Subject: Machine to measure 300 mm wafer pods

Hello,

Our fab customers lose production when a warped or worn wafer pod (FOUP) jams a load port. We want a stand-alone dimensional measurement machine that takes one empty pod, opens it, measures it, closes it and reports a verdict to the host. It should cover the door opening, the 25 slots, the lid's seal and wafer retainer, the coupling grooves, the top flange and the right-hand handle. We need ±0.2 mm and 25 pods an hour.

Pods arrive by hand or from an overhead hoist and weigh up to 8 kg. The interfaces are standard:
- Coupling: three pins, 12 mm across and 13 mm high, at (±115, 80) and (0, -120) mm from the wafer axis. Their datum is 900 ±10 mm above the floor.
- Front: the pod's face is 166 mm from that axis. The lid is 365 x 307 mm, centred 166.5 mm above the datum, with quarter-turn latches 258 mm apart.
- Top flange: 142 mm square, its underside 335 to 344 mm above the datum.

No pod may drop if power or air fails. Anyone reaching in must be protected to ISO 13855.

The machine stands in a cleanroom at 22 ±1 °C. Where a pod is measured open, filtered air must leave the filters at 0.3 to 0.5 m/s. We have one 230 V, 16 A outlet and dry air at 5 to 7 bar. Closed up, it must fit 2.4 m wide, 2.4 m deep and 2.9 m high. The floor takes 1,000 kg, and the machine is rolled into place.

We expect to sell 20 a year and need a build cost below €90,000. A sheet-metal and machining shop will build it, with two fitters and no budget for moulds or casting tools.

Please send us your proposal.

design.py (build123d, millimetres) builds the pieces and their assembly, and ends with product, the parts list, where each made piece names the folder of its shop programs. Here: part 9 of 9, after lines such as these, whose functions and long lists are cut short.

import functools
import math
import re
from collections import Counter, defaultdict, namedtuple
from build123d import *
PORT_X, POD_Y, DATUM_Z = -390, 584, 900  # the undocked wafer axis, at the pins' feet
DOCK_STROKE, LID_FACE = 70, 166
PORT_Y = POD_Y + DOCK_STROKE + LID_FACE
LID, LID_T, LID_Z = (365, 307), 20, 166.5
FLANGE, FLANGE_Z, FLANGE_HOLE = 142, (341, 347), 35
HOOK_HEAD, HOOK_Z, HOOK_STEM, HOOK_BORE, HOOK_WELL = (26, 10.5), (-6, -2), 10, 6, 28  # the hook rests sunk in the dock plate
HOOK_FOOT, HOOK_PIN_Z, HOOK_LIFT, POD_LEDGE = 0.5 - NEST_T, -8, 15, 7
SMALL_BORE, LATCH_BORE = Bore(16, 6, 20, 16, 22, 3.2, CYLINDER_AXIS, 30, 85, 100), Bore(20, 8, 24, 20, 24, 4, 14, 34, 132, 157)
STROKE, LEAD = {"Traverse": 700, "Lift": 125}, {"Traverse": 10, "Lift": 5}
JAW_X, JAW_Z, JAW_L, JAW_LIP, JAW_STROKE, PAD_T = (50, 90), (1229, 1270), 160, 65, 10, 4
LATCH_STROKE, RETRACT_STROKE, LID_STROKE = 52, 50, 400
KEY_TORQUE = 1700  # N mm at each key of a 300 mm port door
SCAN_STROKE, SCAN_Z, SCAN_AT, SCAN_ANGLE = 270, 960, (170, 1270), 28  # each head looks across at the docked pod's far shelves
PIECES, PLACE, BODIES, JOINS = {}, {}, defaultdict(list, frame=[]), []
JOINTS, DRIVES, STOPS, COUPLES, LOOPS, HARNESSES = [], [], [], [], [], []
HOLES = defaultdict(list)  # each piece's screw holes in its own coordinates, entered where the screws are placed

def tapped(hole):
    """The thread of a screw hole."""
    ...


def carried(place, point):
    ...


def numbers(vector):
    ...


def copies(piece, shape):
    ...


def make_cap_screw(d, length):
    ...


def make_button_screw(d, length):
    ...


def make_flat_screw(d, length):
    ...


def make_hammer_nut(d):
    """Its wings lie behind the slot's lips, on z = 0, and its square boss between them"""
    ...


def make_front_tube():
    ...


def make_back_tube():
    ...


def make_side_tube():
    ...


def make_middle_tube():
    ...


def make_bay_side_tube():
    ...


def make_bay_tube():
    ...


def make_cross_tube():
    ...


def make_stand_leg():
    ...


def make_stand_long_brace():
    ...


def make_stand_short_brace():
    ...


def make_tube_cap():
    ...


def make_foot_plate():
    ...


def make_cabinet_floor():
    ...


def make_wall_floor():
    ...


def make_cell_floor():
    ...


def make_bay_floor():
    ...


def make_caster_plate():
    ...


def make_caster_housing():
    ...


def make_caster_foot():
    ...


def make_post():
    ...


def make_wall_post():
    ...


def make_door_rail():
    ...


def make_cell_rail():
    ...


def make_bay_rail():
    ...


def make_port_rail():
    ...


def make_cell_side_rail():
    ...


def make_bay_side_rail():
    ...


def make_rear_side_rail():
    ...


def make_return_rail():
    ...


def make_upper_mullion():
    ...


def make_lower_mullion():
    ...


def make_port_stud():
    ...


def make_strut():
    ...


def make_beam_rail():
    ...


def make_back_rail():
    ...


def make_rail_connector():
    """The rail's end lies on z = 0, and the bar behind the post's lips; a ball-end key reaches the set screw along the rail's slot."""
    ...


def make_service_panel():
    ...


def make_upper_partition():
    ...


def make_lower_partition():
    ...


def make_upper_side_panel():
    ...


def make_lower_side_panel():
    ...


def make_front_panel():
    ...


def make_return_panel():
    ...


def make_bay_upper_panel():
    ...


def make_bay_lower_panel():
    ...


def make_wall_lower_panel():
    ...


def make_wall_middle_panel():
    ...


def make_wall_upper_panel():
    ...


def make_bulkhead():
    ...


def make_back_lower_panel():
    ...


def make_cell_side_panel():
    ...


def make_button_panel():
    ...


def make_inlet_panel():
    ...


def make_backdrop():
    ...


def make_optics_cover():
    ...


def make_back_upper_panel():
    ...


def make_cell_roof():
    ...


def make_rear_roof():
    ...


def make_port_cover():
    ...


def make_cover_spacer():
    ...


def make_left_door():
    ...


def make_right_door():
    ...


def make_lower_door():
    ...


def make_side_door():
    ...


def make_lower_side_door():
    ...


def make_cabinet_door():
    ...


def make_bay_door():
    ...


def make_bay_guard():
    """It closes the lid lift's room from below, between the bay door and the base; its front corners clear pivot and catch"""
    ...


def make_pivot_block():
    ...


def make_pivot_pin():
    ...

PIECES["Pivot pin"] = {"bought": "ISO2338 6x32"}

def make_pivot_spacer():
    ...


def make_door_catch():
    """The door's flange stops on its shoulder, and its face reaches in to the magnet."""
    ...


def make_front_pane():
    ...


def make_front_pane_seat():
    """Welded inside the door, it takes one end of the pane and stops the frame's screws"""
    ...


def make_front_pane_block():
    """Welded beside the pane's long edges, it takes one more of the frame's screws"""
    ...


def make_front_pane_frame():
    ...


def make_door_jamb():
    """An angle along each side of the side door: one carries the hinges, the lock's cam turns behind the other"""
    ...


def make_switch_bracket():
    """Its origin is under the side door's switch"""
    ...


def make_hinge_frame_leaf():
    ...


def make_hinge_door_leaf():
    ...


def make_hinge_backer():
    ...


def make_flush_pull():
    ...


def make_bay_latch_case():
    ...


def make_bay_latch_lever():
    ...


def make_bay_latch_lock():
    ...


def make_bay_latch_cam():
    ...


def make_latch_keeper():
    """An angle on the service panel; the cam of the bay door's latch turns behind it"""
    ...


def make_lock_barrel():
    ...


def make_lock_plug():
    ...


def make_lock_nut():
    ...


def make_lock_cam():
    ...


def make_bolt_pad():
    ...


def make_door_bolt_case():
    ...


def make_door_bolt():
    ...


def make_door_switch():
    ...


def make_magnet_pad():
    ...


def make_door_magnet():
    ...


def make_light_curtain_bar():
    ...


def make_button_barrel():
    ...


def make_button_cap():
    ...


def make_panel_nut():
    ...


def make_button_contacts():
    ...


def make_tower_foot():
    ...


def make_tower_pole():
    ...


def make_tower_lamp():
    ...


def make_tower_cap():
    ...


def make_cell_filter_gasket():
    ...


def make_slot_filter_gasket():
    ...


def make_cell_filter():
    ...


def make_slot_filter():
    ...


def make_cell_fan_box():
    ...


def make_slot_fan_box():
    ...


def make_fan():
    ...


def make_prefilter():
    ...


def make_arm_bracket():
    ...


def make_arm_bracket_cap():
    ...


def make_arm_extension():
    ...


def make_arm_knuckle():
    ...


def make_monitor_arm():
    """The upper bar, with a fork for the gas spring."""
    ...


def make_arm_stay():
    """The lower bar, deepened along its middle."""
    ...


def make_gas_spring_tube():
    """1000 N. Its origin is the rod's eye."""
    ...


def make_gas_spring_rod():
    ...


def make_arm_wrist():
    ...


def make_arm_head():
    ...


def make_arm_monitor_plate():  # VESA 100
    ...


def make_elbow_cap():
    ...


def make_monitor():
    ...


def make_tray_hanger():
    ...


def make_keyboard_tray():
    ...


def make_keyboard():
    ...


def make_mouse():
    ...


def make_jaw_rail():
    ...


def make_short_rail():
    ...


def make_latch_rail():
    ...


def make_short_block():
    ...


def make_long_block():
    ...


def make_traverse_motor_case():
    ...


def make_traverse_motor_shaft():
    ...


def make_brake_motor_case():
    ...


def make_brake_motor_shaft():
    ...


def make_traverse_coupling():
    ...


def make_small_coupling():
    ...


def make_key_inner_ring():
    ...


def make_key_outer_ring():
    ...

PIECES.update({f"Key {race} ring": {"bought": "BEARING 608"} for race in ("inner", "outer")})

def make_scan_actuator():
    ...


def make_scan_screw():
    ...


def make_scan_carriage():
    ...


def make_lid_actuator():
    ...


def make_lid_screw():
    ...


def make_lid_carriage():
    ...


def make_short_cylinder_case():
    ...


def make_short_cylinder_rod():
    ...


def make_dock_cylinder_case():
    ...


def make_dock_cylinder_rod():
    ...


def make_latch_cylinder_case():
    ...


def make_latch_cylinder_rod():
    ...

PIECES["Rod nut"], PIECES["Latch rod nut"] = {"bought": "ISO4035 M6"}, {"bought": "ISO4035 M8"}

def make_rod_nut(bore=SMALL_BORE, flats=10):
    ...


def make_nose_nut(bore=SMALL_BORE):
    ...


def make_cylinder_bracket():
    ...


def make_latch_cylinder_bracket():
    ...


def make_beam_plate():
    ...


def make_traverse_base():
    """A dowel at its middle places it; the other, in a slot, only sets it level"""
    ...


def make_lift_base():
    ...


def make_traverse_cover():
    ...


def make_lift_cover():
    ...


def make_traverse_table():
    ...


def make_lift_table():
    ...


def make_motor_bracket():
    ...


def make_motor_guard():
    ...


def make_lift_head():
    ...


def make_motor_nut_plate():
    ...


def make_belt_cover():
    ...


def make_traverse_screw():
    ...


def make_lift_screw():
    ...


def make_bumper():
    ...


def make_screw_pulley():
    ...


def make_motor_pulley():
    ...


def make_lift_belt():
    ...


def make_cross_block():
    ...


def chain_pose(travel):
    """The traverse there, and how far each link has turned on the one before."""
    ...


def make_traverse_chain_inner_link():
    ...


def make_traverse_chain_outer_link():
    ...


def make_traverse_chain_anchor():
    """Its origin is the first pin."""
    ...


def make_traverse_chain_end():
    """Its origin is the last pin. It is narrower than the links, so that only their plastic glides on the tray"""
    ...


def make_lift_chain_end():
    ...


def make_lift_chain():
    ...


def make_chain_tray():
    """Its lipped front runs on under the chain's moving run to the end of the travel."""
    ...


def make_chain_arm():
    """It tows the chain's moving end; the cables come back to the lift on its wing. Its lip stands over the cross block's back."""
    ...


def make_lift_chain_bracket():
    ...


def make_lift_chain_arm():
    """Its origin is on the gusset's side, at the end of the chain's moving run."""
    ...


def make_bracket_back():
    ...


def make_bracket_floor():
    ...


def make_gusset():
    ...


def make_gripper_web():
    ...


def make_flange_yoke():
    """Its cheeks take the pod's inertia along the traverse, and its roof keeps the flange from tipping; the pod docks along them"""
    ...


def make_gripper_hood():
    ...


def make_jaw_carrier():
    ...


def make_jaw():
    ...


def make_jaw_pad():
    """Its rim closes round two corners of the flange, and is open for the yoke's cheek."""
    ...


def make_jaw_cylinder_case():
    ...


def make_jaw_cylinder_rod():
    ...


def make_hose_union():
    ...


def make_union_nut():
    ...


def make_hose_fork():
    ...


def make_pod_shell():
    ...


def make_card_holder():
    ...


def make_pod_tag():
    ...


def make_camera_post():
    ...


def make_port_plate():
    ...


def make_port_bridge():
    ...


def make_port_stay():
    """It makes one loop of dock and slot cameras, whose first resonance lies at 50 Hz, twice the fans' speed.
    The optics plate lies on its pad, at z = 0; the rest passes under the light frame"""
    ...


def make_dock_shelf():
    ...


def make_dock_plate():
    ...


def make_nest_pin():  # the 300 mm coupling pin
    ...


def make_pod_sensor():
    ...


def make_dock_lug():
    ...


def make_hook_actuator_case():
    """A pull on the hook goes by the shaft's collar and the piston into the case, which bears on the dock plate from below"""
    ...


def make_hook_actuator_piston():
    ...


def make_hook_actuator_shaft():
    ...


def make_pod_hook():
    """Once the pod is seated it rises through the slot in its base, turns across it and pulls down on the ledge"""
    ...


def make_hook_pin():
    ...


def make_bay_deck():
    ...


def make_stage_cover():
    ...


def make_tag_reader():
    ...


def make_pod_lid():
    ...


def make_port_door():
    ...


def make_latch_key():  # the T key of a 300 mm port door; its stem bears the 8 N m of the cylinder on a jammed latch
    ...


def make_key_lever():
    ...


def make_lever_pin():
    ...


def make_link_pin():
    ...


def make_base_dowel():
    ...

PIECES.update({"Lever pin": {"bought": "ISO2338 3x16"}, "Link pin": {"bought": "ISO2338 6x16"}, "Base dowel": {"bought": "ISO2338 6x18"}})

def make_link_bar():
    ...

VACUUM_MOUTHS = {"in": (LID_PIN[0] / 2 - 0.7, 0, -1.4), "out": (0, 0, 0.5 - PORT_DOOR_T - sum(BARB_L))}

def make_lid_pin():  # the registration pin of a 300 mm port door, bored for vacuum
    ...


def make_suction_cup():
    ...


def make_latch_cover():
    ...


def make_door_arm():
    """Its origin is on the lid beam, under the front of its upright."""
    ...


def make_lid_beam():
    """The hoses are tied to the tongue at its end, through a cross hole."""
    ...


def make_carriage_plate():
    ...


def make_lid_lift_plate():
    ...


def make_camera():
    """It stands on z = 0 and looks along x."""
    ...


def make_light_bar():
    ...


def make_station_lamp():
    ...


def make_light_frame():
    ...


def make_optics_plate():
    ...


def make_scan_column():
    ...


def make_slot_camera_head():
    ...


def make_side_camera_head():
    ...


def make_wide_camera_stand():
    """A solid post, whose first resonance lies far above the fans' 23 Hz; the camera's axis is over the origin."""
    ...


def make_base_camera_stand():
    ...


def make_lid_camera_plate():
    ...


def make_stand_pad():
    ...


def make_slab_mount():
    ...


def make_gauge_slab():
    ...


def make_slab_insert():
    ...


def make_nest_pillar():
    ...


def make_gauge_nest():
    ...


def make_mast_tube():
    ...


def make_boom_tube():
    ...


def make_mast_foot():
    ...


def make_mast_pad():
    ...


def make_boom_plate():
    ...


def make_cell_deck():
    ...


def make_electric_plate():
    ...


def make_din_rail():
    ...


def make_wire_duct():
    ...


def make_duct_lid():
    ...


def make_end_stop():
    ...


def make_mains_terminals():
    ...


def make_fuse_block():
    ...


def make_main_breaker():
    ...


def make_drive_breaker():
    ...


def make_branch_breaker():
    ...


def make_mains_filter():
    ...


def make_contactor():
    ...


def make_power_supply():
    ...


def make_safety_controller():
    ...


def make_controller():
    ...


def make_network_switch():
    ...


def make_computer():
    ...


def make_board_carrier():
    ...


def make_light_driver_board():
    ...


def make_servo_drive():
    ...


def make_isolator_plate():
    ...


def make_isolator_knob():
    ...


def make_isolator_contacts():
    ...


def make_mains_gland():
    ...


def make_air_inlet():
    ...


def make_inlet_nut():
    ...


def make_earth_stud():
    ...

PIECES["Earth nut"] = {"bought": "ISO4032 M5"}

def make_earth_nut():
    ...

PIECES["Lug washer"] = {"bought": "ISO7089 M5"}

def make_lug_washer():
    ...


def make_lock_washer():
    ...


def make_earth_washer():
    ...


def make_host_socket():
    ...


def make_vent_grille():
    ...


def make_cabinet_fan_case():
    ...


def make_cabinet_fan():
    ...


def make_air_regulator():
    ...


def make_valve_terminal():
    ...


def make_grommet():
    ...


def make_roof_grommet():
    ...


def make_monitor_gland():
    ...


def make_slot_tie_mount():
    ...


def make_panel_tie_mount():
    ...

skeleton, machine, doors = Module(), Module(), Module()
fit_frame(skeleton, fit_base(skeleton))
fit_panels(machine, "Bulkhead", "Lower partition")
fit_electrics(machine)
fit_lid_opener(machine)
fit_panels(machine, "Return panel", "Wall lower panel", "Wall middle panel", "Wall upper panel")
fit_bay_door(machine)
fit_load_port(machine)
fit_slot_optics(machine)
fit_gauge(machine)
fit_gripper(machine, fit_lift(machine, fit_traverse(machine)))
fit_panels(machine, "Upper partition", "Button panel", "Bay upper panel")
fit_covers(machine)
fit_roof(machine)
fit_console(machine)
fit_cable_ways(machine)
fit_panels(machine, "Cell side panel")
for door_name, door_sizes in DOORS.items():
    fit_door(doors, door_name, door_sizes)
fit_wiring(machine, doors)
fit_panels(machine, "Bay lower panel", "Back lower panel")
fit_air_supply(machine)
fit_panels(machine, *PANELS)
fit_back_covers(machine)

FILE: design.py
for piece_name, entry in PIECES.items():  # bought units come with their holes tapped
    if "bought" in entry and (taps := [tapped(hole) for hole in HOLES[piece_name] if hole.kind == "tap"]):
        entry["threads"] = entry.get("threads", []) + taps


if __name__ == "__main__":
    assembly = Compound(children=[
        PLACE["Front tube-1"] * make_front_tube(),  # Front tube-1
        PLACE["Middle tube-1"] * make_middle_tube(),  # Middle tube-1
        PLACE["Side tube-1"] * make_side_tube(),  # Side tube-1
        PLACE["Back tube-1"] * make_back_tube(),  # Back tube-1
        PLACE["Bay side tube-1"] * make_bay_side_tube(),  # Bay side tube-1
        PLACE["Tube cap-1"] * make_tube_cap(),  # Tube cap-1
        PLACE["Bay tube-1"] * make_bay_tube(),  # Bay tube-1
        *copies("Cross tube", make_cross_tube()),  # Cross tube
        PLACE["Bay floor-1"] * make_bay_floor(),  # Bay floor-1
        PLACE["Cabinet floor-1"] * make_cabinet_floor(),  # Cabinet floor-1
        PLACE["Wall floor-1"] * make_wall_floor(),  # Wall floor-1
        *copies("Cell floor", make_cell_floor()),  # Cell floor
        *copies("Stand leg", make_stand_leg()),  # Stand leg
        *copies("Stand long brace", make_stand_long_brace()),  # Stand long brace
        *copies("Stand short brace", make_stand_short_brace()),  # Stand short brace
        *copies("Stand pad", make_stand_pad()),  # Stand pad
        *copies("Foot plate", make_foot_plate()),  # Foot plate
        *copies("Caster plate", make_caster_plate()),  # Caster plate
        *copies("Caster housing", make_caster_housing()),  # Caster housing
        *copies("Caster foot", make_caster_foot()),  # Caster foot
        *copies("Post", make_post()),  # Post
        *copies("Wall post", make_wall_post()),  # Wall post
        *copies("Bay side rail", make_bay_side_rail()),  # Bay side rail
        *copies("Cell side rail", make_cell_side_rail()),  # Cell side rail
        *copies("Rear side rail", make_rear_side_rail()),  # Rear side rail
        *copies("Rail connector", make_rail_connector()),  # Rail connector
        *copies("Bay rail", make_bay_rail()),  # Bay rail
        *copies("Return rail", make_return_rail()),  # Return rail
        *copies("Cell rail", make_cell_rail()),  # Cell rail
        *copies("Port rail", make_port_rail()),  # Port rail
        *copies("Port stud", make_port_stud()),  # Port stud
        *copies("Strut", make_strut()),  # Strut
        *copies("Beam rail", make_beam_rail()),  # Beam rail
        *copies("Lower mullion", make_lower_mullion()),  # Lower mullion
        *copies("Back rail", make_back_rail()),  # Back rail
        PLACE["Upper mullion-1"] * make_upper_mullion(),  # Upper mullion-1
        *copies("Door rail", make_door_rail()),  # Door rail
        PLACE["Camera post-1"] * make_camera_post(),  # Camera post-1
        PLACE["Bulkhead-1"] * make_bulkhead(),  # Bulkhead-1
        PLACE["Electric plate-1"] * make_electric_plate(),  # Electric plate-1
        *copies("DIN rail", make_din_rail()),  # DIN rail
        *copies("End stop", make_end_stop()),  # End stop
        PLACE["Mains terminals-1"] * make_mains_terminals(),  # Mains terminals-1
        PLACE["Main breaker-1"] * make_main_breaker(),  # Main breaker-1
        PLACE["Mains filter-1"] * make_mains_filter(),  # Mains filter-1
        PLACE["Drive breaker-1"] * make_drive_breaker(),  # Drive breaker-1
        *copies("Branch breaker", make_branch_breaker()),  # Branch breaker
        *copies("Contactor", make_contactor()),  # Contactor
        PLACE["Safety controller-1"] * make_safety_controller(),  # Safety controller-1
        PLACE["Power supply-1"] * make_power_supply(),  # Power supply-1
        PLACE["Board carrier-1"] * make_board_carrier(),  # Board carrier-1
        PLACE["Light driver board-1"] * make_light_driver_board(),  # Light driver board-1
        PLACE["Fuse block-1"] * make_fuse_block(),  # Fuse block-1
        PLACE["Controller-1"] * make_controller(),  # Controller-1
        PLACE["Network switch-1"] * make_network_switch(),  # Network switch-1
        PLACE["Computer-1"] * make_computer(),  # Computer-1
        *copies("Wire duct", make_wire_duct()),  # Wire duct
        *copies("Servo drive", make_servo_drive()),  # Servo drive
        PLACE["Service panel-1"] * make_service_panel(),  # Service panel-1
        PLACE["Air regulator-1"] * make_air_regulator(),  # Air regulator-1
        PLACE["Valve terminal-1"] * make_valve_terminal(),  # Valve terminal-1
        PLACE["Inlet panel-1"] * make_inlet_panel(),  # Inlet panel-1
        PLACE["Isolator plate-1"] * make_isolator_plate(),  # Isolator plate-1
        PLACE["Isolator knob-1"] * make_isolator_knob(),  # Isolator knob-1
        *copies("Panel nut", make_panel_nut()),  # Panel nut
        PLACE["Isolator contacts-1"] * make_isolator_contacts(),  # Isolator contacts-1
        PLACE["Mains gland-1"] * make_mains_gland(),  # Mains gland-1
        *copies("Inlet nut", make_inlet_nut()),  # Inlet nut
        PLACE["Air inlet-1"] * make_air_inlet(),  # Air inlet-1
        PLACE["Cabinet fan case-1"] * make_cabinet_fan_case(),  # Cabinet fan case-1
        PLACE["Cabinet fan-1"] * make_cabinet_fan(),  # Cabinet fan-1
        PLACE["Vent grille-1"] * make_vent_grille(),  # Vent grille-1
        PLACE["Host socket-1"] * make_host_socket(),  # Host socket-1
        *copies("Earth stud", make_earth_stud()),  # Earth stud
        *copies("Earth nut", make_earth_nut()),  # Earth nut
        *copies("Lug washer", make_lug_washer()),  # Lug washer
        *copies("Lock washer", make_lock_washer()),  # Lock washer
        PLACE["Earth washer-1"] * make_earth_washer(),  # Earth washer-1
        PLACE["Lid lift plate-1"] * make_lid_lift_plate(),  # Lid lift plate-1
        PLACE["Lid actuator-1"] * make_lid_actuator(),  # Lid actuator-1
        PLACE["Lid screw-1"] * make_lid_screw(),  # Lid screw-1
        PLACE["Lid carriage-1"] * make_lid_carriage(),  # Lid carriage-1
        *copies("Small coupling", make_small_coupling()),  # Small coupling
        *copies("Brake motor case", make_brake_motor_case()),  # Brake motor case
        *copies("Brake motor shaft", make_brake_motor_shaft()),  # Brake motor shaft
        PLACE["Lid beam-1"] * make_lid_beam(),  # Lid beam-1
        PLACE["Carriage plate-1"] * make_carriage_plate(),  # Carriage plate-1
        *copies("Short rail", make_short_rail()),  # Short rail
        *copies("Long block", make_long_block()),  # Long block
        *copies("Cylinder bracket", make_cylinder_bracket()),  # Cylinder bracket
        PLACE["Door arm-1"] * make_door_arm(),  # Door arm-1
        *copies("Short cylinder case", make_short_cylinder_case()),  # Short cylinder case
        *copies("Short cylinder rod", make_short_cylinder_rod()),  # Short cylinder rod
        *copies("Nose nut", make_nose_nut()),  # Nose nut
        *copies("Rod nut", make_rod_nut()),  # Rod nut
        PLACE["Latch cylinder bracket-1"] * make_latch_cylinder_bracket(),  # Latch cylinder bracket-1
        PLACE["Latch cylinder case-1"] * make_latch_cylinder_case(),  # Latch cylinder case-1
        PLACE["Latch cylinder rod-1"] * make_latch_cylinder_rod(),  # Latch cylinder rod-1
        PLACE["Latch nose nut-1"] * make_nose_nut(LATCH_BORE),  # Latch nose nut-1
        PLACE["Latch rod nut-1"] * make_rod_nut(LATCH_BORE, 13),  # Latch rod nut-1
        PLACE["Port door-1"] * make_port_door(),  # Port door-1
        *copies("Suction cup", make_suction_cup()),  # Suction cup
        *copies("Lid pin", make_lid_pin()),  # Lid pin
        PLACE["Latch rail-1"] * make_latch_rail(),  # Latch rail-1
        *copies("Short block", make_short_block()),  # Short block
        *copies("Key outer ring", make_key_outer_ring()),  # Key outer ring
        *copies("Key inner ring", make_key_inner_ring()),  # Key inner ring
        *copies("Latch key", make_latch_key()),  # Latch key
        *copies("Key lever", make_key_lever()),  # Key lever
        *copies("Lever pin", make_lever_pin()),  # Lever pin
        PLACE["Link bar-1"] * make_link_bar(),  # Link bar-1
        *copies("Link pin", make_link_pin()),  # Link pin
        PLACE["Latch cover-1"] * make_latch_cover(),  # Latch cover-1
        *copies("Return panel", make_return_panel()),  # Return panel
        PLACE["Wall lower panel-1"] * make_wall_lower_panel(),  # Wall lower panel-1
        PLACE["Wall middle panel-1"] * make_wall_middle_panel(),  # Wall middle panel-1
        PLACE["Wall upper panel-1"] * make_wall_upper_panel(),  # Wall upper panel-1
        PLACE["Door catch-1"] * make_door_catch(),  # Door catch-1
        PLACE["Bay guard-1"] * make_bay_guard(),  # Bay guard-1
        PLACE["Bay door-1"] * make_bay_door(),  # Bay door-1
        PLACE["Bay latch case-1"] * make_bay_latch_case(),  # Bay latch case-1
        PLACE["Bay latch lever-1"] * make_bay_latch_lever(),  # Bay latch lever-1
        PLACE["Bay latch lock-1"] * make_bay_latch_lock(),  # Bay latch lock-1
        PLACE["Bay latch cam-1"] * make_bay_latch_cam(),  # Bay latch cam-1
        PLACE["Latch keeper-1"] * make_latch_keeper(),  # Latch keeper-1
        *copies("Pivot block", make_pivot_block()),  # Pivot block
        *copies("Pivot pin", make_pivot_pin()),  # Pivot pin
        PLACE["Pivot spacer-1"] * make_pivot_spacer(),  # Pivot spacer-1
        PLACE["Port plate-1"] * make_port_plate(),  # Port plate-1
        *copies("Port bridge", make_port_bridge()),  # Port bridge
        *copies("Port stay", make_port_stay()),  # Port stay
        PLACE["Dock shelf-1"] * make_dock_shelf(),  # Dock shelf-1
        PLACE["Dock lug-1"] * make_dock_lug(),  # Dock lug-1
        PLACE["Dock cylinder case-1"] * make_dock_cylinder_case(),  # Dock cylinder case-1
        PLACE["Dock cylinder rod-1"] * make_dock_cylinder_rod(),  # Dock cylinder rod-1
        PLACE["Bay deck-1"] * make_bay_deck(),  # Bay deck-1
        PLACE["Stage cover-1"] * make_stage_cover(),  # Stage cover-1
        PLACE["Tag reader-1"] * make_tag_reader(),  # Tag reader-1
        PLACE["Dock plate-1"] * make_dock_plate(),  # Dock plate-1
        *copies("Nest pin", make_nest_pin()),  # Nest pin
        *copies("Pod sensor", make_pod_sensor()),  # Pod sensor
        PLACE["Hook actuator case-1"] * make_hook_actuator_case(),  # Hook actuator case-1
        PLACE["Hook actuator piston-1"] * make_hook_actuator_piston(),  # Hook actuator piston-1
        PLACE["Hook actuator shaft-1"] * make_hook_actuator_shaft(),  # Hook actuator shaft-1
        PLACE["Pod hook-1"] * make_pod_hook(),  # Pod hook-1
        PLACE["Hook pin-1"] * make_hook_pin(),  # Hook pin-1
        PLACE["Pod lid-1"] * make_pod_lid(),  # Pod lid-1
        PLACE["Light frame-1"] * make_light_frame(),  # Light frame-1
        *copies("Light bar", make_light_bar()),  # Light bar
        PLACE["Optics plate-1"] * make_optics_plate(),  # Optics plate-1
        *copies("Scan column", make_scan_column()),  # Scan column
        *copies("Scan actuator", make_scan_actuator()),  # Scan actuator
        *copies("Scan screw", make_scan_screw()),  # Scan screw
        *copies("Scan carriage", make_scan_carriage()),  # Scan carriage
        *copies("Slot camera head", make_slot_camera_head()),  # Slot camera head
        *copies("Camera", make_camera()),  # Camera
        PLACE["Wide camera stand-1"] * make_wide_camera_stand(),  # Wide camera stand-1
        *copies("Station lamp", make_station_lamp()),  # Station lamp
        PLACE["Lid camera plate-1"] * make_lid_camera_plate(),  # Lid camera plate-1
        *copies("Slab mount", make_slab_mount()),  # Slab mount
        PLACE["Gauge slab-1"] * make_gauge_slab(),  # Gauge slab-1
        *copies("Slab insert", make_slab_insert()),  # Slab insert
        PLACE["Base camera stand-1"] * make_base_camera_stand(),  # Base camera stand-1
        PLACE["Cell deck-1"] * make_cell_deck(),  # Cell deck-1
        *copies("Nest pillar", make_nest_pillar()),  # Nest pillar
        PLACE["Gauge nest-1"] * make_gauge_nest(),  # Gauge nest-1
        PLACE["Mast foot-1"] * make_mast_foot(),  # Mast foot-1
        PLACE["Mast tube-1"] * make_mast_tube(),  # Mast tube-1
        PLACE["Mast pad-1"] * make_mast_pad(),  # Mast pad-1
        PLACE["Boom tube-1"] * make_boom_tube(),  # Boom tube-1
        PLACE["Boom plate-1"] * make_boom_plate(),  # Boom plate-1
        PLACE["Side camera head-1"] * make_side_camera_head(),  # Side camera head-1
        PLACE["Beam plate-1"] * make_beam_plate(),  # Beam plate-1
        *copies("Base dowel", make_base_dowel()),  # Base dowel
        PLACE["Traverse base-1"] * make_traverse_base(),  # Traverse base-1
        PLACE["Traverse table-1"] * make_traverse_table(),  # Traverse table-1
        *copies("Traverse bumper", make_bumper()),  # Traverse bumper
        PLACE["Traverse screw-1"] * make_traverse_screw(),  # Traverse screw-1
        PLACE["Motor bracket-1"] * make_motor_bracket(),  # Motor bracket-1
        PLACE["Traverse coupling-1"] * make_traverse_coupling(),  # Traverse coupling-1
        PLACE["Traverse motor case-1"] * make_traverse_motor_case(),  # Traverse motor case-1
        PLACE["Traverse motor shaft-1"] * make_traverse_motor_shaft(),  # Traverse motor shaft-1
        PLACE["Traverse cover-1"] * make_traverse_cover(),  # Traverse cover-1
        PLACE["Motor guard-1"] * make_motor_guard(),  # Motor guard-1
        PLACE["Chain tray-1"] * make_chain_tray(),  # Chain tray-1
        PLACE["Traverse chain anchor-1"] * make_traverse_chain_anchor(),  # Traverse chain anchor-1
        *copies("Traverse chain inner link", make_traverse_chain_inner_link()),  # Traverse chain inner link
        *copies("Traverse chain outer link", make_traverse_chain_outer_link()),  # Traverse chain outer link
        PLACE["Traverse chain end-1"] * make_traverse_chain_end(),  # Traverse chain end-1
        PLACE["Lift base-1"] * make_lift_base(),  # Lift base-1
        PLACE["Lift table-1"] * make_lift_table(),  # Lift table-1
        *copies("Lift bumper", make_bumper()),  # Lift bumper
        PLACE["Lift screw-1"] * make_lift_screw(),  # Lift screw-1
        PLACE["Lift head-1"] * make_lift_head(),  # Lift head-1
        PLACE["Lift cover-1"] * make_lift_cover(),  # Lift cover-1
        PLACE["Motor nut plate-1"] * make_motor_nut_plate(),  # Motor nut plate-1
        PLACE["Motor pulley-1"] * make_motor_pulley(),  # Motor pulley-1
        PLACE["Screw pulley-1"] * make_screw_pulley(),  # Screw pulley-1
        PLACE["Lift belt-1"] * make_lift_belt(),  # Lift belt-1
        PLACE["Belt cover-1"] * make_belt_cover(),  # Belt cover-1
        PLACE["Cross block-1"] * make_cross_block(),  # Cross block-1
        PLACE["Lift chain bracket-1"] * make_lift_chain_bracket(),  # Lift chain bracket-1
        PLACE["Lift chain-1"] * make_lift_chain(),  # Lift chain-1
        PLACE["Lift chain end-1"] * make_lift_chain_end(),  # Lift chain end-1
        PLACE["Chain arm-1"] * make_chain_arm(),  # Chain arm-1
        PLACE["Pod shell-1"] * make_pod_shell(),  # Pod shell-1
        PLACE["Card holder-1"] * make_card_holder(),  # Card holder-1
        PLACE["Pod tag-1"] * make_pod_tag(),  # Pod tag-1
        PLACE["Bracket floor-1"] * make_bracket_floor(),  # Bracket floor-1
        PLACE["Bracket back-1"] * make_bracket_back(),  # Bracket back-1
        *copies("Gusset", make_gusset()),  # Gusset
        PLACE["Jaw rail-1"] * make_jaw_rail(),  # Jaw rail-1
        PLACE["Gripper web-1"] * make_gripper_web(),  # Gripper web-1
        *copies("Jaw carrier", make_jaw_carrier()),  # Jaw carrier
        *copies("Jaw cylinder case", make_jaw_cylinder_case()),  # Jaw cylinder case
        *copies("Jaw cylinder rod", make_jaw_cylinder_rod()),  # Jaw cylinder rod
        PLACE["Flange yoke-1"] * make_flange_yoke(),  # Flange yoke-1
        *copies("Jaw", make_jaw()),  # Jaw
        *copies("Jaw pad", make_jaw_pad()),  # Jaw pad
        PLACE["Gripper hood-1"] * make_gripper_hood(),  # Gripper hood-1
        PLACE["Hose union-1"] * make_hose_union(),  # Hose union-1
        PLACE["Union nut-1"] * make_union_nut(),  # Union nut-1
        PLACE["Lift chain arm-1"] * make_lift_chain_arm(),  # Lift chain arm-1
        *copies("Upper side panel", make_upper_side_panel()),  # Upper side panel
        *copies("Lower side panel", make_lower_side_panel()),  # Lower side panel
        PLACE["Cell side panel-1"] * make_cell_side_panel(),  # Cell side panel-1
        PLACE["Switch bracket-1"] * make_switch_bracket(),  # Switch bracket-1
        *copies("Door jamb", make_door_jamb()),  # Door jamb
        PLACE["Button panel-1"] * make_button_panel(),  # Button panel-1
        PLACE["Front panel-1"] * make_front_panel(),  # Front panel-1
        PLACE["Bay upper panel-1"] * make_bay_upper_panel(),  # Bay upper panel-1
        PLACE["Bay lower panel-1"] * make_bay_lower_panel(),  # Bay lower panel-1
        PLACE["Back upper panel-1"] * make_back_upper_panel(),  # Back upper panel-1
        PLACE["Back lower panel-1"] * make_back_lower_panel(),  # Back lower panel-1
        PLACE["Backdrop-1"] * make_backdrop(),  # Backdrop-1
        *copies("Light curtain bar", make_light_curtain_bar()),  # Light curtain bar
        *copies("Cover spacer", make_cover_spacer()),  # Cover spacer
        *copies("Port cover", make_port_cover()),  # Port cover
        PLACE["Stop barrel-1"] * make_button_barrel(),  # Stop barrel-1
        PLACE["Stop cap-1"] * make_button_cap(),  # Stop cap-1
        PLACE["Stop contacts-1"] * make_button_contacts(),  # Stop contacts-1
        *copies("Button barrel", make_button_barrel()),  # Button barrel
        *copies("Yellow cap", make_button_cap()),  # Yellow cap
        *copies("Button contacts", make_button_contacts()),  # Button contacts
        PLACE["Green cap-1"] * make_button_cap(),  # Green cap-1
        PLACE["Blue cap-1"] * make_button_cap(),  # Blue cap-1
        PLACE["White cap-1"] * make_button_cap(),  # White cap-1
        PLACE["Cell roof-1"] * make_cell_roof(),  # Cell roof-1
        PLACE["Rear roof-1"] * make_rear_roof(),  # Rear roof-1
        PLACE["Cell filter gasket-1"] * make_cell_filter_gasket(),  # Cell filter gasket-1
        PLACE["Cell filter-1"] * make_cell_filter(),  # Cell filter-1
        PLACE["Cell fan box-1"] * make_cell_fan_box(),  # Cell fan box-1
        PLACE["Cell fan-1"] * make_fan(),  # Cell fan-1
        PLACE["Cell prefilter-1"] * make_prefilter(),  # Cell prefilter-1
        PLACE["Slot filter gasket-1"] * make_slot_filter_gasket(),  # Slot filter gasket-1
        PLACE["Slot filter-1"] * make_slot_filter(),  # Slot filter-1
        PLACE["Slot fan box-1"] * make_slot_fan_box(),  # Slot fan box-1
        PLACE["Slot fan-1"] * make_fan(),  # Slot fan-1
        PLACE["Slot prefilter-1"] * make_prefilter(),  # Slot prefilter-1
        PLACE["Tower foot-1"] * make_tower_foot(),  # Tower foot-1
        PLACE["Tower pole-1"] * make_tower_pole(),  # Tower pole-1
        PLACE["Tower body-1"] * make_tower_lamp(),  # Tower body-1
        PLACE["Blue lamp-1"] * make_tower_lamp(),  # Blue lamp-1
        PLACE["Green lamp-1"] * make_tower_lamp(),  # Green lamp-1
        PLACE["Amber lamp-1"] * make_tower_lamp(),  # Amber lamp-1
        PLACE["Red lamp-1"] * make_tower_lamp(),  # Red lamp-1
        PLACE["Tower cap-1"] * make_tower_cap(),  # Tower cap-1
        PLACE["Optics cover-1"] * make_optics_cover(),  # Optics cover-1
        *copies("Flush pull", make_flush_pull()),  # Flush pull
        PLACE["Right door-1"] * make_right_door(),  # Right door-1
        *copies("Front pane seat", make_front_pane_seat()),  # Front pane seat
        *copies("Front pane block", make_front_pane_block()),  # Front pane block
        *copies("Magnet pad", make_magnet_pad()),  # Magnet pad
        *copies("Front pane", make_front_pane()),  # Front pane
        *copies("Front pane frame", make_front_pane_frame()),  # Front pane frame
        *copies("Door magnet", make_door_magnet()),  # Door magnet
        *copies("Lock barrel", make_lock_barrel()),  # Lock barrel
        *copies("Lock plug", make_lock_plug()),  # Lock plug
        *copies("Lock nut", make_lock_nut()),  # Lock nut
        *copies("Lock cam", make_lock_cam()),  # Lock cam
        *copies("Hinge backer", make_hinge_backer()),  # Hinge backer
        *copies("Hinge frame leaf", make_hinge_frame_leaf()),  # Hinge frame leaf
        *copies("Hinge door leaf", make_hinge_door_leaf()),  # Hinge door leaf
        *copies("Door switch", make_door_switch()),  # Door switch
        PLACE["Left door-1"] * make_left_door(),  # Left door-1
        *copies("Bolt pad", make_bolt_pad()),  # Bolt pad
        *copies("Door bolt case", make_door_bolt_case()),  # Door bolt case
        *copies("Door bolt", make_door_bolt()),  # Door bolt
        PLACE["Lower door-1"] * make_lower_door(),  # Lower door-1
        PLACE["Side door-1"] * make_side_door(),  # Side door-1
        PLACE["Lower side door-1"] * make_lower_side_door(),  # Lower side door-1
        PLACE["Cabinet door-1"] * make_cabinet_door(),  # Cabinet door-1
        PLACE["Arm bracket-1"] * make_arm_bracket(),  # Arm bracket-1
        PLACE["Arm extension-1"] * make_arm_extension(),  # Arm extension-1
        PLACE["Arm knuckle-1"] * make_arm_knuckle(),  # Arm knuckle-1
        PLACE["Monitor arm-1"] * make_monitor_arm(),  # Monitor arm-1
        PLACE["Arm stay-1"] * make_arm_stay(),  # Arm stay-1
        PLACE["Gas spring tube-1"] * make_gas_spring_tube(),  # Gas spring tube-1
        PLACE["Gas spring rod-1"] * make_gas_spring_rod(),  # Gas spring rod-1
        PLACE["Arm wrist-1"] * make_arm_wrist(),  # Arm wrist-1
        PLACE["Arm head-1"] * make_arm_head(),  # Arm head-1
        PLACE["Arm monitor plate-1"] * make_arm_monitor_plate(),  # Arm monitor plate-1
        PLACE["Elbow cap-1"] * make_elbow_cap(),  # Elbow cap-1
        *copies("Arm bracket cap", make_arm_bracket_cap()),  # Arm bracket cap
        PLACE["Tray hanger-1"] * make_tray_hanger(),  # Tray hanger-1
        PLACE["Keyboard tray-1"] * make_keyboard_tray(),  # Keyboard tray-1
        PLACE["Monitor-1"] * make_monitor(),  # Monitor-1
        PLACE["Keyboard-1"] * make_keyboard(),  # Keyboard-1
        PLACE["Mouse-1"] * make_mouse(),  # Mouse-1
        PLACE["Upper partition-1"] * make_upper_partition(),  # Upper partition-1
        PLACE["Lower partition-1"] * make_lower_partition(),  # Lower partition-1
        PLACE["Hose fork-1"] * make_hose_fork(),  # Hose fork-1
        *copies("Duct lid", make_duct_lid()),  # Duct lid
        *copies("Grommet", make_grommet()),  # Grommet
        PLACE["Roof grommet-1"] * make_roof_grommet(),  # Roof grommet-1
        PLACE["Monitor gland-1"] * make_monitor_gland(),  # Monitor gland-1
        *copies("Slot tie mount", make_slot_tie_mount()),  # Slot tie mount
        *copies("Panel tie mount", make_panel_tie_mount()),  # Panel tie mount
        *copies("Button screw M3x6", make_button_screw(3, 6)),  # Button screw M3x6
        *copies("Button screw M3x8", make_button_screw(3, 8)),  # Button screw M3x8
        *copies("Button screw M3x14", make_button_screw(3, 14)),  # Button screw M3x14
        *copies("Button screw M3x16", make_button_screw(3, 16)),  # Button screw M3x16
        *copies("Button screw M4x6", make_button_screw(4, 6)),  # Button screw M4x6
        *copies("Button screw M4x8", make_button_screw(4, 8)),  # Button screw M4x8
        *copies("Button screw M4x10", make_button_screw(4, 10)),  # Button screw M4x10
        *copies("Button screw M4x12", make_button_screw(4, 12)),  # Button screw M4x12
        *copies("Button screw M4x18", make_button_screw(4, 18)),  # Button screw M4x18
        PLACE["Button screw M5x8-1"] * make_button_screw(5, 8),  # Button screw M5x8-1
        *copies("Button screw M5x10", make_button_screw(5, 10)),  # Button screw M5x10
        *copies("Button screw M5x12", make_button_screw(5, 12)),  # Button screw M5x12
        *copies("Button screw M5x14", make_button_screw(5, 14)),  # Button screw M5x14
        *copies("Button screw M5x16", make_button_screw(5, 16)),  # Button screw M5x16
        *copies("Button screw M5x18", make_button_screw(5, 18)),  # Button screw M5x18
        *copies("Button screw M6x12", make_button_screw(6, 12)),  # Button screw M6x12
        *copies("Button screw M6x14", make_button_screw(6, 14)),  # Button screw M6x14
        *copies("Button screw M6x16", make_button_screw(6, 16)),  # Button screw M6x16
        *copies("Button screw M8x20", make_button_screw(8, 20)),  # Button screw M8x20
        *copies("Cap screw M3x10", make_cap_screw(3, 10)),  # Cap screw M3x10
        *copies("Cap screw M3x35", make_cap_screw(3, 35)),  # Cap screw M3x35
        *copies("Cap screw M4x10", make_cap_screw(4, 10)),  # Cap screw M4x10
        *copies("Cap screw M4x12", make_cap_screw(4, 12)),  # Cap screw M4x12
        *copies("Cap screw M4x14", make_cap_screw(4, 14)),  # Cap screw M4x14
        *copies("Cap screw M4x16", make_cap_screw(4, 16)),  # Cap screw M4x16
        *copies("Cap screw M4x18", make_cap_screw(4, 18)),  # Cap screw M4x18
        *copies("Cap screw M4x25", make_cap_screw(4, 25)),  # Cap screw M4x25
        *copies("Cap screw M4x30", make_cap_screw(4, 30)),  # Cap screw M4x30
        *copies("Cap screw M5x12", make_cap_screw(5, 12)),  # Cap screw M5x12
        *copies("Cap screw M5x14", make_cap_screw(5, 14)),  # Cap screw M5x14
        *copies("Cap screw M5x16", make_cap_screw(5, 16)),  # Cap screw M5x16
        *copies("Cap screw M5x18", make_cap_screw(5, 18)),  # Cap screw M5x18
        *copies("Cap screw M5x20", make_cap_screw(5, 20)),  # Cap screw M5x20
        *copies("Cap screw M5x22", make_cap_screw(5, 22)),  # Cap screw M5x22
        *copies("Cap screw M5x25", make_cap_screw(5, 25)),  # Cap screw M5x25
        *copies("Cap screw M5x30", make_cap_screw(5, 30)),  # Cap screw M5x30
        *copies("Cap screw M6x14", make_cap_screw(6, 14)),  # Cap screw M6x14
        *copies("Cap screw M6x18", make_cap_screw(6, 18)),  # Cap screw M6x18
        *copies("Cap screw M6x20", make_cap_screw(6, 20)),  # Cap screw M6x20
        *copies("Cap screw M6x22", make_cap_screw(6, 22)),  # Cap screw M6x22
        *copies("Cap screw M6x40", make_cap_screw(6, 40)),  # Cap screw M6x40
        *copies("Cap screw M6x50", make_cap_screw(6, 50)),  # Cap screw M6x50
        PLACE["Cap screw M8x20-1"] * make_cap_screw(8, 20),  # Cap screw M8x20-1
        *copies("Cap screw M8x25", make_cap_screw(8, 25)),  # Cap screw M8x25
        PLACE["Cap screw M8x35-1"] * make_cap_screw(8, 35),  # Cap screw M8x35-1
        *copies("Cap screw M8x60", make_cap_screw(8, 60)),  # Cap screw M8x60
        *copies("Flat screw M3x12", make_flat_screw(3, 12)),  # Flat screw M3x12
        *copies("Flat screw M4x8", make_flat_screw(4, 8)),  # Flat screw M4x8
        *copies("Flat screw M4x12", make_flat_screw(4, 12)),  # Flat screw M4x12
        *copies("Flat screw M4x20", make_flat_screw(4, 20)),  # Flat screw M4x20
        *copies("Flat screw M5x22", make_flat_screw(5, 22)),  # Flat screw M5x22
        *copies("Flat screw M6x16", make_flat_screw(6, 16)),  # Flat screw M6x16
        *copies("Flat screw M6x20", make_flat_screw(6, 20)),  # Flat screw M6x20
        *copies("Hammer nut M5", make_hammer_nut(5)),  # Hammer nut M5
        *copies("Hammer nut M6", make_hammer_nut(6)),  # Hammer nut M6
    ])

    product = {
        "name": "FOUP dimensional measurement machine",
        "yearly": 20,
        "pieces": PIECES,
        "bodies": BODIES,
        "joins": JOINS,
        "joints": JOINTS,
        "stops": STOPS,
        "couples": COUPLES,
        "loops": LOOPS,
        "drives": DRIVES,
        "tools": [
            {"on": "Bracket floor-1", "at": [PORT_X, POD_Y, DATUM_Z + FLANGE_Z[0]], "payload_kg": 10},
            {"on": "Dock plate-1", "at": [PORT_X, POD_Y, DATUM_Z], "payload_kg": 10},
            {"on": "Port door-1", "at": [PORT_X, PORT_Y, DATUM_Z + LID_Z], "payload_kg": 1.5},
        ],
        "carries": [{"on": ["Jaw pad-1", "Jaw pad-2"], "newtons": 100}],
        # Mains, 230 V 16 A: cord, isolator, main breaker, filter, mains terminals, then three branches; plate, base, frame, inlet panel, lower partition, cabinet door and 0 V are earthed.
        #   10 A: two contactors in series, servo drive 1 (traverse, lift, side scan) and 2 (lid lift, left and right scan);
        #     each motor has a screened power cable with its brake pair, and a screened encoder cable.
        #   6 A: both fan filter units, 3 x 0.75.   6 A: the 24 V supply.
        # 24 V 20 A, by the fuse block: computer (6 A), network switch with 13 cameras on Cat 6 (4 A), light driver board with eight lamps (3 A),
        #   safety controller with the valve terminal (3 A), controller, each drive with its brakes, and monitor (2 A each), cabinet fan (1 A).
        #   Controller: buttons, their lamps, tower, strobes, and the fieldbus to drives and valve terminal, whose inputs take pod sensors,
        #   both ends of each cylinder and of the hook, and the pressure switch; its IO-Link port takes the tag reader. The lift rises with a pod
        #   only on HOOK_SUNK and both JAW_SHUT. Safety controller: stop button, light curtain, four doors; contactors, torque off with all six
        #   brakes, and the solenoids' supply, without which the cylinders stop where they are and the jaws spring shut.
        #   The stop is of category 1 (IEC 60204-1): when their STO lines drop, the drives ramp all axes down in 32 ms; torque off, brakes and
        #   contactors follow. The axes stand 54 ms after a beam is broken, and the pod runs 150 behind the beams (ISO 13855).
        #   Computer: cameras, controller, monitor, and the host's network by a socket in the inlet panel.
        # Air, 5 bar: inlet, regulator, valve terminal in hose of 8; dock, hook turn and clamp, latch, retract, jaws and cups in hose of 4.
        "cables": [],
        "harnesses": HARNESSES,
        "order": skeleton.steps + machine.steps + doors.steps,

        "show": [
            {"move": {"left jaw": JAW_STROKE, "right jaw": JAW_STROKE, "hook lift": HOOK_LIFT}, "seconds": 0.2},
            {"move": {"pod hook": 90}, "seconds": 0.1},
            {"move": {"hook lift": POD_LEDGE - HOOK_Z[0]}, "seconds": 0.1},
            {"move": {"dock": DOCK_STROKE, "pod": DOCK_STROKE}, "seconds": 0.4},
            {"move": {"latch": LATCH_STROKE}, "seconds": 0.2},
            {"move": {"lid retract": RETRACT_STROKE}, "seconds": 0.3},
            {"move": {"lid lift": LID_STROKE}, "seconds": 0.6},
            {"move": {"left scan": SCAN_STROKE, "right scan": SCAN_STROKE}, "seconds": 0.6},
            {"move": {"dock": 0, "pod": 0, "left scan": 0, "right scan": 0}, "seconds": 0.5},
            {"move": {"hook lift": HOOK_LIFT}, "seconds": 0.1},
            {"move": {"pod hook": 0}, "seconds": 0.1},
            {"move": {"left jaw": 0, "right jaw": 0, "hook lift": 0}, "seconds": 0.2},
            {"move": {"lift": STROKE["Lift"]}, "seconds": 0.6},
            *({"move": chain_pose(STROKE["Traverse"] * k / 20), "seconds": 0.08, "steady": True} for k in range(1, 21)),
            {"move": {"lift": 0}, "seconds": 0.6},
            {"move": {"left jaw": JAW_STROKE, "right jaw": JAW_STROKE, "side scan": SCAN_STROKE}, "seconds": 0.7},
        ],
        "spec": {
            "size": [2150, 2135, 2565],
            "grams": 800000,
            "wafer": 300, "volts": 230, "watts": 2000, "bar": 5,
            "work": [{"drive": "latch", "by": "fluid", "out": "right key", "travel": 90, "newtons": 2 * KEY_TORQUE, "rated": LATCH_BORE.pull}],
            "flows": [{"of": "air", "bar": 0.6, "bore": 1.4, **{mouth: numbers(carried(PLACE[pin], point)) for mouth, point in VACUUM_MOUTHS.items()}}
                      for pin in ("Lid pin-1", "Lid pin-2")],
            "mates": [["Dock plate-1", "load port"], ["Gauge nest-1", "load port"], ["Port door-1", "port door"], ["Pod shell-1", "FOUP base"], ["Air inlet-1", "G1/4"]],
        },
    }
